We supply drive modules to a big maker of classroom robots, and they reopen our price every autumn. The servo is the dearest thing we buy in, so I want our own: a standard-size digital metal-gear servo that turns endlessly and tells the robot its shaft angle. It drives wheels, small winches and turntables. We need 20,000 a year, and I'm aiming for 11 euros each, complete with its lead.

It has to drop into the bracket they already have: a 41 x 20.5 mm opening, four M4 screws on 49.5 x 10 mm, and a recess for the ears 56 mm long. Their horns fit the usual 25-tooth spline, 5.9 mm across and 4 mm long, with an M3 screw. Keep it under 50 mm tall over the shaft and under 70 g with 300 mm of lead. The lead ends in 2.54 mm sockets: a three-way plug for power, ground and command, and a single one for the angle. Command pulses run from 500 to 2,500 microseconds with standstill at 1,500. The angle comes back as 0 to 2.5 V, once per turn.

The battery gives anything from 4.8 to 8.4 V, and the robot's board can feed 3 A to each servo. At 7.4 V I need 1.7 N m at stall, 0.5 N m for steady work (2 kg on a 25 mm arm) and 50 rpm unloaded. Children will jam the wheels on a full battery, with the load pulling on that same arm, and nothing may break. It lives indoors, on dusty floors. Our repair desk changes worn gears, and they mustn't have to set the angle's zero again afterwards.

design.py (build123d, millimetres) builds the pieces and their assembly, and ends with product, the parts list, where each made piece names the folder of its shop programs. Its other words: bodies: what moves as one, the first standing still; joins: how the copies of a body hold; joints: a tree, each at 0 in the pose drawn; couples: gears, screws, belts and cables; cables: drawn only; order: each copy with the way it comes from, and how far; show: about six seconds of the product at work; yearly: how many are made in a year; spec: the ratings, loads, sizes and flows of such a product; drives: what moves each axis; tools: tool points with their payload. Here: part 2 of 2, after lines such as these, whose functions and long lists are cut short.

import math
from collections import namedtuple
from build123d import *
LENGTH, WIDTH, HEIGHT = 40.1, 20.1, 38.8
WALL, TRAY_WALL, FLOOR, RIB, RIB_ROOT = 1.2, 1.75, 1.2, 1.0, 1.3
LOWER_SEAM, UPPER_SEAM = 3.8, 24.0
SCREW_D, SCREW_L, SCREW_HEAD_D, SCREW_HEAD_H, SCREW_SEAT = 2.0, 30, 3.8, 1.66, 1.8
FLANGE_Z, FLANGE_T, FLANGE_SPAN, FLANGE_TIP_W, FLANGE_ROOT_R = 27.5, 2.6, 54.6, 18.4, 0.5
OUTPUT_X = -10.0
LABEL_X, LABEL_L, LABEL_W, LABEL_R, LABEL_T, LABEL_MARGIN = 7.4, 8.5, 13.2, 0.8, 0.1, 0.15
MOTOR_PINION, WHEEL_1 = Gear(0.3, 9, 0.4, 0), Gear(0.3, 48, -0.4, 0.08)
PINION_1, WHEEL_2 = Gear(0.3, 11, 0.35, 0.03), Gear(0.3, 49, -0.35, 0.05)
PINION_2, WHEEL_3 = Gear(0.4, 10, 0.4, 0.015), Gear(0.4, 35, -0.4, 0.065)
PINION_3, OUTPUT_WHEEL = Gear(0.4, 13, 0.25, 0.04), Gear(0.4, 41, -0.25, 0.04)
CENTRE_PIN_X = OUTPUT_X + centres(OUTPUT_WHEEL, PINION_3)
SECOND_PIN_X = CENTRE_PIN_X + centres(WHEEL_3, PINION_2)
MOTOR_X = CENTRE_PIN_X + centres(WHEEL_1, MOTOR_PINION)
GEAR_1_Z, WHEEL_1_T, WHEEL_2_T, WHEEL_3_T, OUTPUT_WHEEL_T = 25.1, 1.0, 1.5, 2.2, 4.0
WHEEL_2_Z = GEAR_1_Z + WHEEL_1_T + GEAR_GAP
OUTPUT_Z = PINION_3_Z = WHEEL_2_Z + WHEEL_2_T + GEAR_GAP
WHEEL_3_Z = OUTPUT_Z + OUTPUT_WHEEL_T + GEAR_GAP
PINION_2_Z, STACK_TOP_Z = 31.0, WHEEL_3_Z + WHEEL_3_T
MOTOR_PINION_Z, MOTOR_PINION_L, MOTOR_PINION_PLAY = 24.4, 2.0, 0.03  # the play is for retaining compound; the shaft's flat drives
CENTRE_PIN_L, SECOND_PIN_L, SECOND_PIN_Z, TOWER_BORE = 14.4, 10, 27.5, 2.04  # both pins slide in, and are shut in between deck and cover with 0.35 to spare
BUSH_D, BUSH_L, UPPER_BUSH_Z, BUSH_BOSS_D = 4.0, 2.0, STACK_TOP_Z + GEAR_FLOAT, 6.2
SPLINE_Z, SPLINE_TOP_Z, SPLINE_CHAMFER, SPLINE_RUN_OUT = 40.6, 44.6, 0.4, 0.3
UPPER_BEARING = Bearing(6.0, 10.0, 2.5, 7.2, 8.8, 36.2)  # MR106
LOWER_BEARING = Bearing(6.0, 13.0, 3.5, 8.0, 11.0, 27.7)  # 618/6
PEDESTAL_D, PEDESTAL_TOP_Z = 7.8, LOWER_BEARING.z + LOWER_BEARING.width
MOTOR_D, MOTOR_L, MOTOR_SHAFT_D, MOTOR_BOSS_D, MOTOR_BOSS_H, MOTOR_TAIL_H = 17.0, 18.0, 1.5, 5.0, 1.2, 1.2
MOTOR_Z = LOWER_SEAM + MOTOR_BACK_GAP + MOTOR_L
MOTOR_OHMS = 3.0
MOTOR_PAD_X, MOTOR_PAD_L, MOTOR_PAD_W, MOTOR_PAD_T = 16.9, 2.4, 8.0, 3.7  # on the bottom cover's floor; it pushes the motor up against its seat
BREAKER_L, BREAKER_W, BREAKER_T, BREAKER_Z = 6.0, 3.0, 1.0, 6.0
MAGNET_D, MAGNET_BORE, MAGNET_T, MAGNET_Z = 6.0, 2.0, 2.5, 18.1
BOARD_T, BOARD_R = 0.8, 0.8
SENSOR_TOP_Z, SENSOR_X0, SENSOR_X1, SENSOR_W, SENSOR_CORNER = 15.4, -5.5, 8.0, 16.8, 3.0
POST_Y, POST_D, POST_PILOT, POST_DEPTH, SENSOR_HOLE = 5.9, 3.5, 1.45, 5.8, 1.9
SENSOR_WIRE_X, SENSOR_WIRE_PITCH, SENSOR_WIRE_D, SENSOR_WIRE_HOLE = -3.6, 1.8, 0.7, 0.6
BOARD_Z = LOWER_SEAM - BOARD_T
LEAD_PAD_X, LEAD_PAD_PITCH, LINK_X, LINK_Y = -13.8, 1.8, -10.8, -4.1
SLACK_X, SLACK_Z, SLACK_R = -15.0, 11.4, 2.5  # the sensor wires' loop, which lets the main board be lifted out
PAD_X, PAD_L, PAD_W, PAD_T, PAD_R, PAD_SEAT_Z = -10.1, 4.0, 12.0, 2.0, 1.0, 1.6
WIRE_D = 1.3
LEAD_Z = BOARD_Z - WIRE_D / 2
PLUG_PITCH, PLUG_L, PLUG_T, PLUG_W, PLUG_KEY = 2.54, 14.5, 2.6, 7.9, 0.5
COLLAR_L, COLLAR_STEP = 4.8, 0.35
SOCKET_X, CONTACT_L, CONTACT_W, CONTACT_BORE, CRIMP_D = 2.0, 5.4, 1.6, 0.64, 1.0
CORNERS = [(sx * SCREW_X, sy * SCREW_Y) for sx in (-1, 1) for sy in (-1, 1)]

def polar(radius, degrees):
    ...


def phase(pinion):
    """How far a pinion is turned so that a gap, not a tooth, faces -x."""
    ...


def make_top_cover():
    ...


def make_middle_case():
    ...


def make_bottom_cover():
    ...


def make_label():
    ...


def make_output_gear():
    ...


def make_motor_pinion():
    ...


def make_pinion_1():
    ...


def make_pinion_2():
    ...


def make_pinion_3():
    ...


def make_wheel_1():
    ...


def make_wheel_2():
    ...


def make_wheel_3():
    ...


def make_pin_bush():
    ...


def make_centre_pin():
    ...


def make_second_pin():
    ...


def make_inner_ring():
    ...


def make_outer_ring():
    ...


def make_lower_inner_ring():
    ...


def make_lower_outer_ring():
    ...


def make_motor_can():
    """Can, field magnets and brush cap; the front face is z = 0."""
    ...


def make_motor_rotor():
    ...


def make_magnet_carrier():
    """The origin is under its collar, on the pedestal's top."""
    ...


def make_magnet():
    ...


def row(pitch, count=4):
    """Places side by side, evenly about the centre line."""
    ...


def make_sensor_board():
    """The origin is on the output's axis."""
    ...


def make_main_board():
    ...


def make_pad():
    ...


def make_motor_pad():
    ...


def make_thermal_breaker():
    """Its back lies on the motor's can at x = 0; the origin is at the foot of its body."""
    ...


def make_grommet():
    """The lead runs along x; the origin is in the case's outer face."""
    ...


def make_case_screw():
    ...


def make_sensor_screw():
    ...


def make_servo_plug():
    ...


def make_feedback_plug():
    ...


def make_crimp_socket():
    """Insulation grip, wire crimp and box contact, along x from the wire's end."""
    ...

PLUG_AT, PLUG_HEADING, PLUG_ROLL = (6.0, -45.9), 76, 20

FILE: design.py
FEEDBACK_AT, FEEDBACK_HEADING = (12.2, -51.2), 60
PLUG_LIFT = sum(size * part for size, part in zip((PLUG_T / 2 + COLLAR_STEP, PLUG_W / 2 + COLLAR_STEP), polar(1, PLUG_ROLL)))
PLUG_PLACE = Pos(*PLUG_AT, PLUG_LIFT) * Rot(0, 0, PLUG_HEADING) * Rot(PLUG_ROLL, 0, 0)
FEEDBACK_PLACE = Pos(*FEEDBACK_AT, PLUG_T / 2) * Rot(0, 0, FEEDBACK_HEADING)
WIRE_ENTRIES = [PLUG_PLACE * Pos(0, y, 0) for y in reversed(row(PLUG_PITCH, 3))] + [FEEDBACK_PLACE]

if __name__ == "__main__":
    over = Rot(180, 0, 0)
    bush, case_screw, sensor_screw, socket = make_pin_bush(), make_case_screw(), make_sensor_screw(), make_crimp_socket()
    assembly = Compound(children=[
        Location((0, 0, LOWER_SEAM)) * make_middle_case(),  # Middle case-1
        Location((0, 0, FLANGE_Z)) * make_top_cover(),  # Top cover-1
        Location((0, 0, 0)) * make_bottom_cover(),  # Bottom cover-1
        Location((LABEL_X, 0, HEIGHT - LABEL_MARGIN)) * make_label(),  # Label-1
        Location((OUTPUT_X, 0, OUTPUT_Z)) * make_output_gear(),  # Output gear-1
        Location((OUTPUT_X, 0, LOWER_BEARING.z)) * make_lower_inner_ring(),  # Lower bearing inner ring-1
        Location((OUTPUT_X, 0, LOWER_BEARING.z)) * make_lower_outer_ring(),  # Lower bearing outer ring-1
        Location((OUTPUT_X, 0, UPPER_BEARING.z)) * make_inner_ring(),  # Bearing inner ring-1
        Location((OUTPUT_X, 0, UPPER_BEARING.z)) * make_outer_ring(),  # Bearing outer ring-1
        Location((CENTRE_PIN_X, 0, GEAR_1_Z - BUSH_L)) * bush,  # Pin bush-1
        Location((CENTRE_PIN_X, 0, UPPER_BUSH_Z + BUSH_L)) * over * bush,  # Pin bush-2
        Location((SECOND_PIN_X, 0, UPPER_BUSH_Z + BUSH_L)) * over * bush,  # Pin bush-3
        Location((CENTRE_PIN_X, 0, GEAR_1_Z - BUSH_L)) * make_centre_pin(),  # Centre pin-1
        Location((SECOND_PIN_X, 0, SECOND_PIN_Z)) * make_second_pin(),  # Second pin-1
        Location((CENTRE_PIN_X, 0, GEAR_1_Z)) * make_wheel_1(),  # First wheel-1
        Location((CENTRE_PIN_X, 0, GEAR_1_Z)) * make_pinion_1(),  # First pinion-1
        Location((SECOND_PIN_X, 0, WHEEL_2_Z)) * make_wheel_2(),  # Second wheel-1
        Location((SECOND_PIN_X, 0, PINION_2_Z), (0, 0, phase(PINION_2))) * make_pinion_2(),  # Second pinion-1
        Location((CENTRE_PIN_X, 0, WHEEL_3_Z)) * make_wheel_3(),  # Third wheel-1
        Location((CENTRE_PIN_X, 0, STACK_TOP_Z)) * over * make_pinion_3(),  # Third pinion-1
        Location((MOTOR_X, 0, MOTOR_Z)) * make_motor_can(),  # Motor can-1
        Location((MOTOR_X, 0, MOTOR_Z)) * make_motor_rotor(),  # Motor rotor-1
        Location((MOTOR_X, 0, MOTOR_PINION_Z)) * make_motor_pinion(),  # Motor pinion-1
        Location((MOTOR_X - MOTOR_D / 2, 0, BREAKER_Z)) * make_thermal_breaker(),  # Thermal breaker-1
        Location((OUTPUT_X, 0, PEDESTAL_TOP_Z)) * make_magnet_carrier(),  # Magnet carrier-1
        Location((OUTPUT_X, 0, MAGNET_Z)) * make_magnet(),  # Magnet-1
        Location((OUTPUT_X, 0, SENSOR_TOP_Z - BOARD_T)) * make_sensor_board(),  # Sensor board-1
        *[Location((OUTPUT_X, y, SENSOR_TOP_Z - BOARD_T)) * over * sensor_screw for y in (-POST_Y, POST_Y)],  # Sensor screw
        Location((0, 0, BOARD_Z)) * make_main_board(),  # Main board-1
        Location((PAD_X, 0, PAD_SEAT_Z)) * make_pad(),  # Pad-1
        Location((MOTOR_PAD_X, 0, FLOOR)) * make_motor_pad(),  # Motor pad-1
        Location((-LENGTH / 2, 0, LEAD_Z)) * make_grommet(),  # Grommet-1
        *[Location((x, y, SCREW_SEAT)) * over * case_screw for x, y in CORNERS],  # Case screw
        PLUG_PLACE * make_servo_plug(),  # Servo plug-1
        FEEDBACK_PLACE * make_feedback_plug(),  # Feedback plug-1
        *[entry * Pos(SOCKET_X, 0, 0) * socket for entry in WIRE_ENTRIES],  # Crimp socket
    ])


def lead_wire(k):
    """Wire k of the flat lead, 300 long: from its pad, through the grommet, round a loop with a half twist, into its socket."""
    across, entry = row(WIRE_D)[-1 - k], WIRE_ENTRIES[k]
    points = [["case", [LEAD_PAD_X, row(LEAD_PAD_PITCH)[-1 - k], LEAD_Z], [-1, 0, 0]]]
    for x, y, z, heading, twist in LEAD_PATH:
        frame = Pos(x, y, z) * Rot(0, 0, heading) * Rot(twist, 0, 0)
        points.append(["case", list((frame * Pos(0, -across, 0)).position), [*polar(1, heading), 0]])
    return points + [["case", list((entry * Pos(x, 0, 0)).position), list(entry.x_axis.direction)] for x in (-PLUG_PITCH, SOCKET_X)]


def sensor_wire(y):
    """From the sensor board, along under it and round a loop, down into the main board."""
    return [["case", [SENSOR_WIRE_X, y, SENSOR_TOP_Z - BOARD_T], DOWN], ["case", [SENSOR_WIRE_X - SLACK_R, y, SLACK_Z], [-1, 0, 0]],
            ["case", [SLACK_X + SLACK_R, y + LINK_Y / 2, SLACK_Z], [-1, 0, 0]], ["case", [SLACK_X, y + LINK_Y / 2, SLACK_Z - SLACK_R], DOWN],
            ["case", [LINK_X, y + LINK_Y, LOWER_SEAM], DOWN]]


# The lead's middle line: x, y, z, heading, twist
LEAD_PATH = [(-17.8, 0, LEAD_Z, 180, 0), (-23, 0, LEAD_Z, 180, 0), (-48, -4, 2.0, 192, -40), (-68, -9.5, 2.1, 202, -45), (-99, -34, 2.4, 238, -60),
             (-104, -66, 2.6, 283, -75), (-87, -93, 2.6, 320, -100), (-57, -105, 2.0, 357, -140), (-25, -96, 0.7, 35, -180), (1, -66, 0.7, 62, -180)]

RATIOS = [wheel.teeth / on.teeth for wheel, on in ((OUTPUT_WHEEL, PINION_3), (WHEEL_3, PINION_2), (WHEEL_2, PINION_1), (WHEEL_1, MOTOR_PINION))]
UP, DOWN = [0, 0, 1], [0, 0, -1]
CASE = {"material": "PA6-GF30", "finish": "#1c1d21 plastic"}
BRASS = {"material": "brass C360", "finish": "brass"}
STEEL = {"material": "case-hardening steel 16MnCr5", "finish": "steel"}
BEARING_STEEL = {"material": "bearing steel 100Cr6", "finish": "steel"}
MR106 = {"bought": "ball bearing MR106 6x10x2.5", **BEARING_STEEL}
B618_6 = {"bought": "ball bearing 618/6 6x13x3.5, open", **BEARING_STEEL}
MOTOR = {"bought": f"brushed DC motor 17 x 18, three-pole, 1.5 shaft with a flat, locating hole in its face, to 8.4 V, {MOTOR_OHMS} ohm, 4.05 mN m/A; "
                   "at 6 V 13100 rpm and 0.15 A free, 7.5 mN m and 2.0 A at stall", "material": "steel DC01"}
LEAD = {"bought": "servo lead 300 mm, four wires 26 AWG, with three-way and one-way 2.54 mm socket plugs, 3 A"}

product = {
    "name": "Standard-size digital metal-gear servo, endless rotation with feedback",
    "yearly": 20000,
    "pieces": {
        "Middle case": {"folder": "middle_case", **CASE},
        "Top cover": {"folder": "top_cover", **CASE},
        "Bottom cover": {"folder": "bottom_cover", **CASE},
        "Label": {"folder": "label", "material": "PET", "finish": "#0c0c0e plastic"},
        "Output gear": {"folder": "output_gear", **STEEL, "finish": "nickel"},
        "First wheel": {"folder": "first_wheel", **BRASS},
        "Second wheel": {"folder": "second_wheel", **STEEL},
        "Third wheel": {"folder": "third_wheel", **STEEL},
        "First pinion": {"folder": "first_pinion", **STEEL},
        "Second pinion": {"folder": "second_pinion", **STEEL},
        "Third pinion": {"folder": "third_pinion", **STEEL},
        "Motor pinion": {"folder": "motor_pinion", **BRASS},
        "Pin bush": {"folder": "pin_bush", **BRASS},  # knurled outside, drawn plain
        "Magnet carrier": {"folder": "magnet_carrier", "material": "PA6", "finish": "white plastic"},
        "Sensor board": {"folder": "sensor_board", "material": "FR4", "finish": "green plastic"},
        "Main board": {"folder": "main_board", "material": "FR4", "finish": "green plastic"},
        "Pad": {"folder": "pad", "material": "foam", "finish": "dark grey foam"},  # drawn free; the main board squeezes it by 30 %
        "Motor pad": {"folder": "motor_pad", "material": "rubber NBR", "finish": "black rubber"},  # drawn free; the motor's back squeezes it by 0.5
        "Grommet": {"folder": "grommet", "material": "rubber NBR", "finish": "black rubber"},  # drawn free
        "Bearing inner ring": MR106,
        "Bearing outer ring": MR106,
        "Lower bearing inner ring": B618_6,
        "Lower bearing outer ring": B618_6,
        "Centre pin": {"bought": f"hardened and ground steel pin 2 f7 x {CENTRE_PIN_L}", **BEARING_STEEL},
        "Second pin": {"bought": f"hardened and ground steel pin 2 f7 x {SECOND_PIN_L}", **BEARING_STEEL},
        "Motor can": {**MOTOR, "finish": "zinc steel", "grams": 12.5},
        "Motor rotor": {**MOTOR, "finish": "copper", "grams": 7.5},
        "Thermal breaker": {"bought": "bimetal thermal breaker 6 x 3 x 1 with two wire legs, self-holding, opens at 85 C, 9 V, 3 A, at most 0.02 ohm",
                            "material": "PA6", "finish": "black plastic", "grams": 0.1},
        "Magnet": {"bought": "neodymium ring magnet 6 x 2 x 2.5, N35, magnetised across its diameter", "material": "neodymium", "finish": "nickel", "grams": 0.47},
        "Case screw": {"bought": "TAPPING 2x30", "finish": "blackened steel"},
        "Sensor screw": {"bought": "TAPPING 1.7x6"},
        "Servo plug": {**LEAD, "material": "PA6", "finish": "#17171b plastic"},
        "Feedback plug": {**LEAD, "material": "PA6", "finish": "#17171b plastic"},
        "Crimp socket": {**LEAD, "material": "phosphor bronze", "finish": "gold"},
    },
    "bodies": {
        "case": ["Middle case-1"],
        "output": ["Output gear-1", "Lower bearing outer ring-1", "Bearing inner ring-1", "Magnet carrier-1", "Magnet-1"],
        "gear 3": ["Third pinion-1", "Third wheel-1"],
        "gear 2": ["Second pinion-1", "Second wheel-1"],
        "gear 1": ["First pinion-1", "First wheel-1"],
        "rotor": ["Motor rotor-1", "Motor pinion-1"],
    },
    "joins": [
        ["Label-1", "Top cover-1", "glue"],
        ["Pin bush-1", "Middle case-1", "press"], ["Pin bush-2", "Top cover-1", "press"], ["Pin bush-3", "Top cover-1", "press"],
        ["Bearing outer ring-1", "Top cover-1", "press"], ["Lower bearing inner ring-1", "Middle case-1", "press"],
        ["First pinion-1", "First wheel-1", "press"], ["Second pinion-1", "Second wheel-1", "press"], ["Third pinion-1", "Third wheel-1", "press"],
        ["Motor rotor-1", "Motor pinion-1", "glue"],
        ["Magnet carrier-1", "Output gear-1", "press"], ["Magnet-1", "Magnet carrier-1", "glue"],
        ["Motor can-1", "Main board-1", "solder"],
        ["Thermal breaker-1", "Motor can-1", "glue"], ["Thermal breaker-1", "Main board-1", "solder"],
        ["Pad-1", "Bottom cover-1", "glue"], ["Motor pad-1", "Bottom cover-1", "glue"],
    ],
    "joints": [
        {"name": "output", "type": "hinge", "on": "case", "moves": "output", "at": [OUTPUT_X, 0, UPPER_BEARING.z], "axis": UP},
        {"name": "gear 3", "type": "hinge", "on": "case", "moves": "gear 3", "at": [CENTRE_PIN_X, 0, PINION_3_Z], "axis": UP},
        {"name": "gear 2", "type": "hinge", "on": "case", "moves": "gear 2", "at": [SECOND_PIN_X, 0, PINION_2_Z], "axis": UP},
        {"name": "gear 1", "type": "hinge", "on": "case", "moves": "gear 1", "at": [CENTRE_PIN_X, 0, GEAR_1_Z], "axis": UP},
        {"name": "rotor", "type": "hinge", "on": "case", "moves": "rotor", "at": [MOTOR_X, 0, MOTOR_Z], "axis": UP},
    ],
    "couples": [
        {"follows": "gear 3", "drive": "output", "ratio": -RATIOS[0], "between": ["Third pinion-1", "Output gear-1"]},
        {"follows": "gear 2", "drive": "gear 3", "ratio": -RATIOS[1], "between": ["Second pinion-1", "Third wheel-1"]},
        {"follows": "gear 1", "drive": "gear 2", "ratio": -RATIOS[2], "between": ["First pinion-1", "Second wheel-1"]},
        {"follows": "rotor", "drive": "gear 1", "ratio": -RATIOS[3], "between": ["Motor pinion-1", "First wheel-1"]},
    ],
    # Motor, bridge, breaker and lead make 3.18 ohm. At the nominal 7.4 V: 2.33 A, (2.33 - 0.15) x 4.05 mN m x 262 x 0.75 = 1.73 N m at stall, and 61 rpm free.
    # At 6 V: 1.9 A, 1.4 N m and 48 rpm. At 8.4 V: 2.64 A, 2.0 N m and 70 rpm. The rated 0.5 N m takes 0.8 A.
    "drives": [{"joint": "output", "by": ["Motor can-1", "Motor rotor-1"], "rated": 0.5, "peak": 1.7, "speed": 300, "brake": False}],
    "tools": [{"on": "Output gear-1", "at": [OUTPUT_X, 0, SPLINE_TOP_Z], "payload_kg": 2}],  # the 2 kg hang on a 25 mm horn (0.49 N m), which is left off
    # Supply: 4.8 to 8.4 V from the host on the red and black wires, 2.6 A at stall; the lead and its sockets bear 3 A.
    # Logic rail: 3.3 V, 15 mA, from the MCP1703A on the main board.
    # Motor: an H-bridge of four MOSFETs on the main board, with a MIC4427 push-pull gate driver for each leg; the motor's two tabs are soldered into the board.
    # Command: pulses on the white wire to the ATtiny814. Feedback: the shaft's angle as 0 to 2.5 V on the orange wire.
    # Encoder: MT6701 on the sensor board, reached by four short wires (ground, data, clock, 3.3 V).
    # Thermal breaker: on the motor's can, between the red wire and the H-bridge; it opens at 85 C without the firmware.
    # There is no brake, fan, fuse or stop button; the host limits and cuts the supply.
    # Speed control and the cut-off at stall are the controller's firmware, which is left out
    "cables": [
        *[{"d": WIRE_D, "finish": finish, "through": lead_wire(k)} for k, finish in enumerate(("black plastic", "#d8242a plastic", "white plastic", "#f59a23 plastic"))],
        *[{"d": SENSOR_WIRE_D, "finish": finish, "through": sensor_wire(y)} for y, finish in zip(row(SENSOR_WIRE_PITCH), ("black plastic", "yellow plastic", "blue plastic", "red plastic"))],
    ],
    # Gears and pins are greased before the top cover goes on; the grease is left out
    # The lead comes with its plugs on, and is threaded through the grommet and soldered before the main board goes in
    # The sensor board goes in with its four wires on. Their free ends, the motor's tabs and the breaker's legs pass through the main board, and are soldered last, from the open side.
    # With the top cover off, gear 3 and then the output gear lift off; the lower bearing and the magnet carrier stay, and keep the angle's zero.
    # With the bottom cover off too, the motor is lowered by 2 to free gear 1, or comes out and is changed with its pinion.
    "order": [
        {"put": ["Middle case-1"]},
        {"put": ["Pin bush-1"], "from": UP, "travel": 12},
        {"put": ["Lower bearing outer ring-1", "Lower bearing inner ring-1"], "from": UP, "travel": 8},
        {"put": ["Magnet carrier-1"], "from": UP, "travel": 16},
        {"put": ["Magnet-1"], "from": DOWN, "travel": 20},
        {"put": ["Sensor board-1"], "from": DOWN, "travel": 18},
        {"put": ["Sensor screw-1", "Sensor screw-2"], "from": DOWN, "travel": 20},
        {"group": "gear 1", "steps": [{"put": ["First wheel-1"]}, {"put": ["First pinion-1"], "from": UP, "travel": 5}]},
        {"put": ["@gear 1"], "from": [0, -1, 0], "travel": 22},
        {"put": ["Centre pin-1", "Second pin-1"], "from": UP, "travel": 16},
        {"group": "gear 2", "steps": [{"put": ["Second wheel-1"]}, {"put": ["Second pinion-1"], "from": UP, "travel": 5}]},
        {"put": ["@gear 2"], "from": UP, "travel": 15},
        {"put": ["Output gear-1"], "from": UP, "travel": 12},
        {"group": "gear 3", "steps": [{"put": ["Third wheel-1"]}, {"put": ["Third pinion-1"], "from": DOWN, "travel": 5}]},
        {"put": ["@gear 3"], "from": UP, "travel": 20},
        {"group": "cover", "steps": [
            {"put": ["Top cover-1"]},
            {"put": ["Pin bush-2", "Pin bush-3"], "from": DOWN, "travel": 16},
            {"put": ["Bearing outer ring-1", "Bearing inner ring-1"], "from": DOWN, "travel": 16}]},
        {"put": ["@cover"], "from": UP, "travel": 24},
        {"group": "motor", "steps": [
            {"put": ["Motor can-1", "Motor rotor-1"]},
            {"put": ["Motor pinion-1"], "from": UP, "travel": 5},
            {"put": ["Thermal breaker-1"], "from": [-1, 0, 0], "travel": 5}]},
        {"put": ["@motor"], "from": DOWN, "travel": 25},
        {"put": ["Main board-1"], "from": DOWN, "travel": 10},
        {"put": ["Grommet-1"], "from": DOWN, "travel": 10},
        {"group": "base", "steps": [{"put": ["Bottom cover-1"]}, {"put": ["Pad-1", "Motor pad-1"], "from": UP, "travel": 8}]},
        {"put": ["@base"], "from": DOWN, "travel": 10},
        {"put": [f"Case screw-{k}" for k in range(1, 5)], "from": DOWN, "travel": 34},
        {"put": ["Servo plug-1", "Feedback plug-1", *[f"Crimp socket-{k}" for k in range(1, 5)]], "from": UP, "travel": 10},
        {"put": ["Label-1"], "from": UP, "travel": 10},
    ],
    "show": [{"move": {"output": 720}, "seconds": 2.6, "steady": True}, {"move": {"output": 810}, "seconds": 1},
             {"move": {"output": 0}, "seconds": 2.8, "steady": True}],
    "spec": {
        "grams": 62,
        "volts": 8.4,
        "loads": [{"joint": "output", "newton_metres": 2.4}, {"on": "Output gear-1", "newtons": 96, "way": [0, 1, 0], "at": [OUTPUT_X, 0, SPLINE_TOP_Z - 2]}],  # running into a stall at 8.4 V (1.2 x the standing torque), and its pull on a 25 mm horn
        "mates": [["Output gear-1", "M3"]],
    },
}
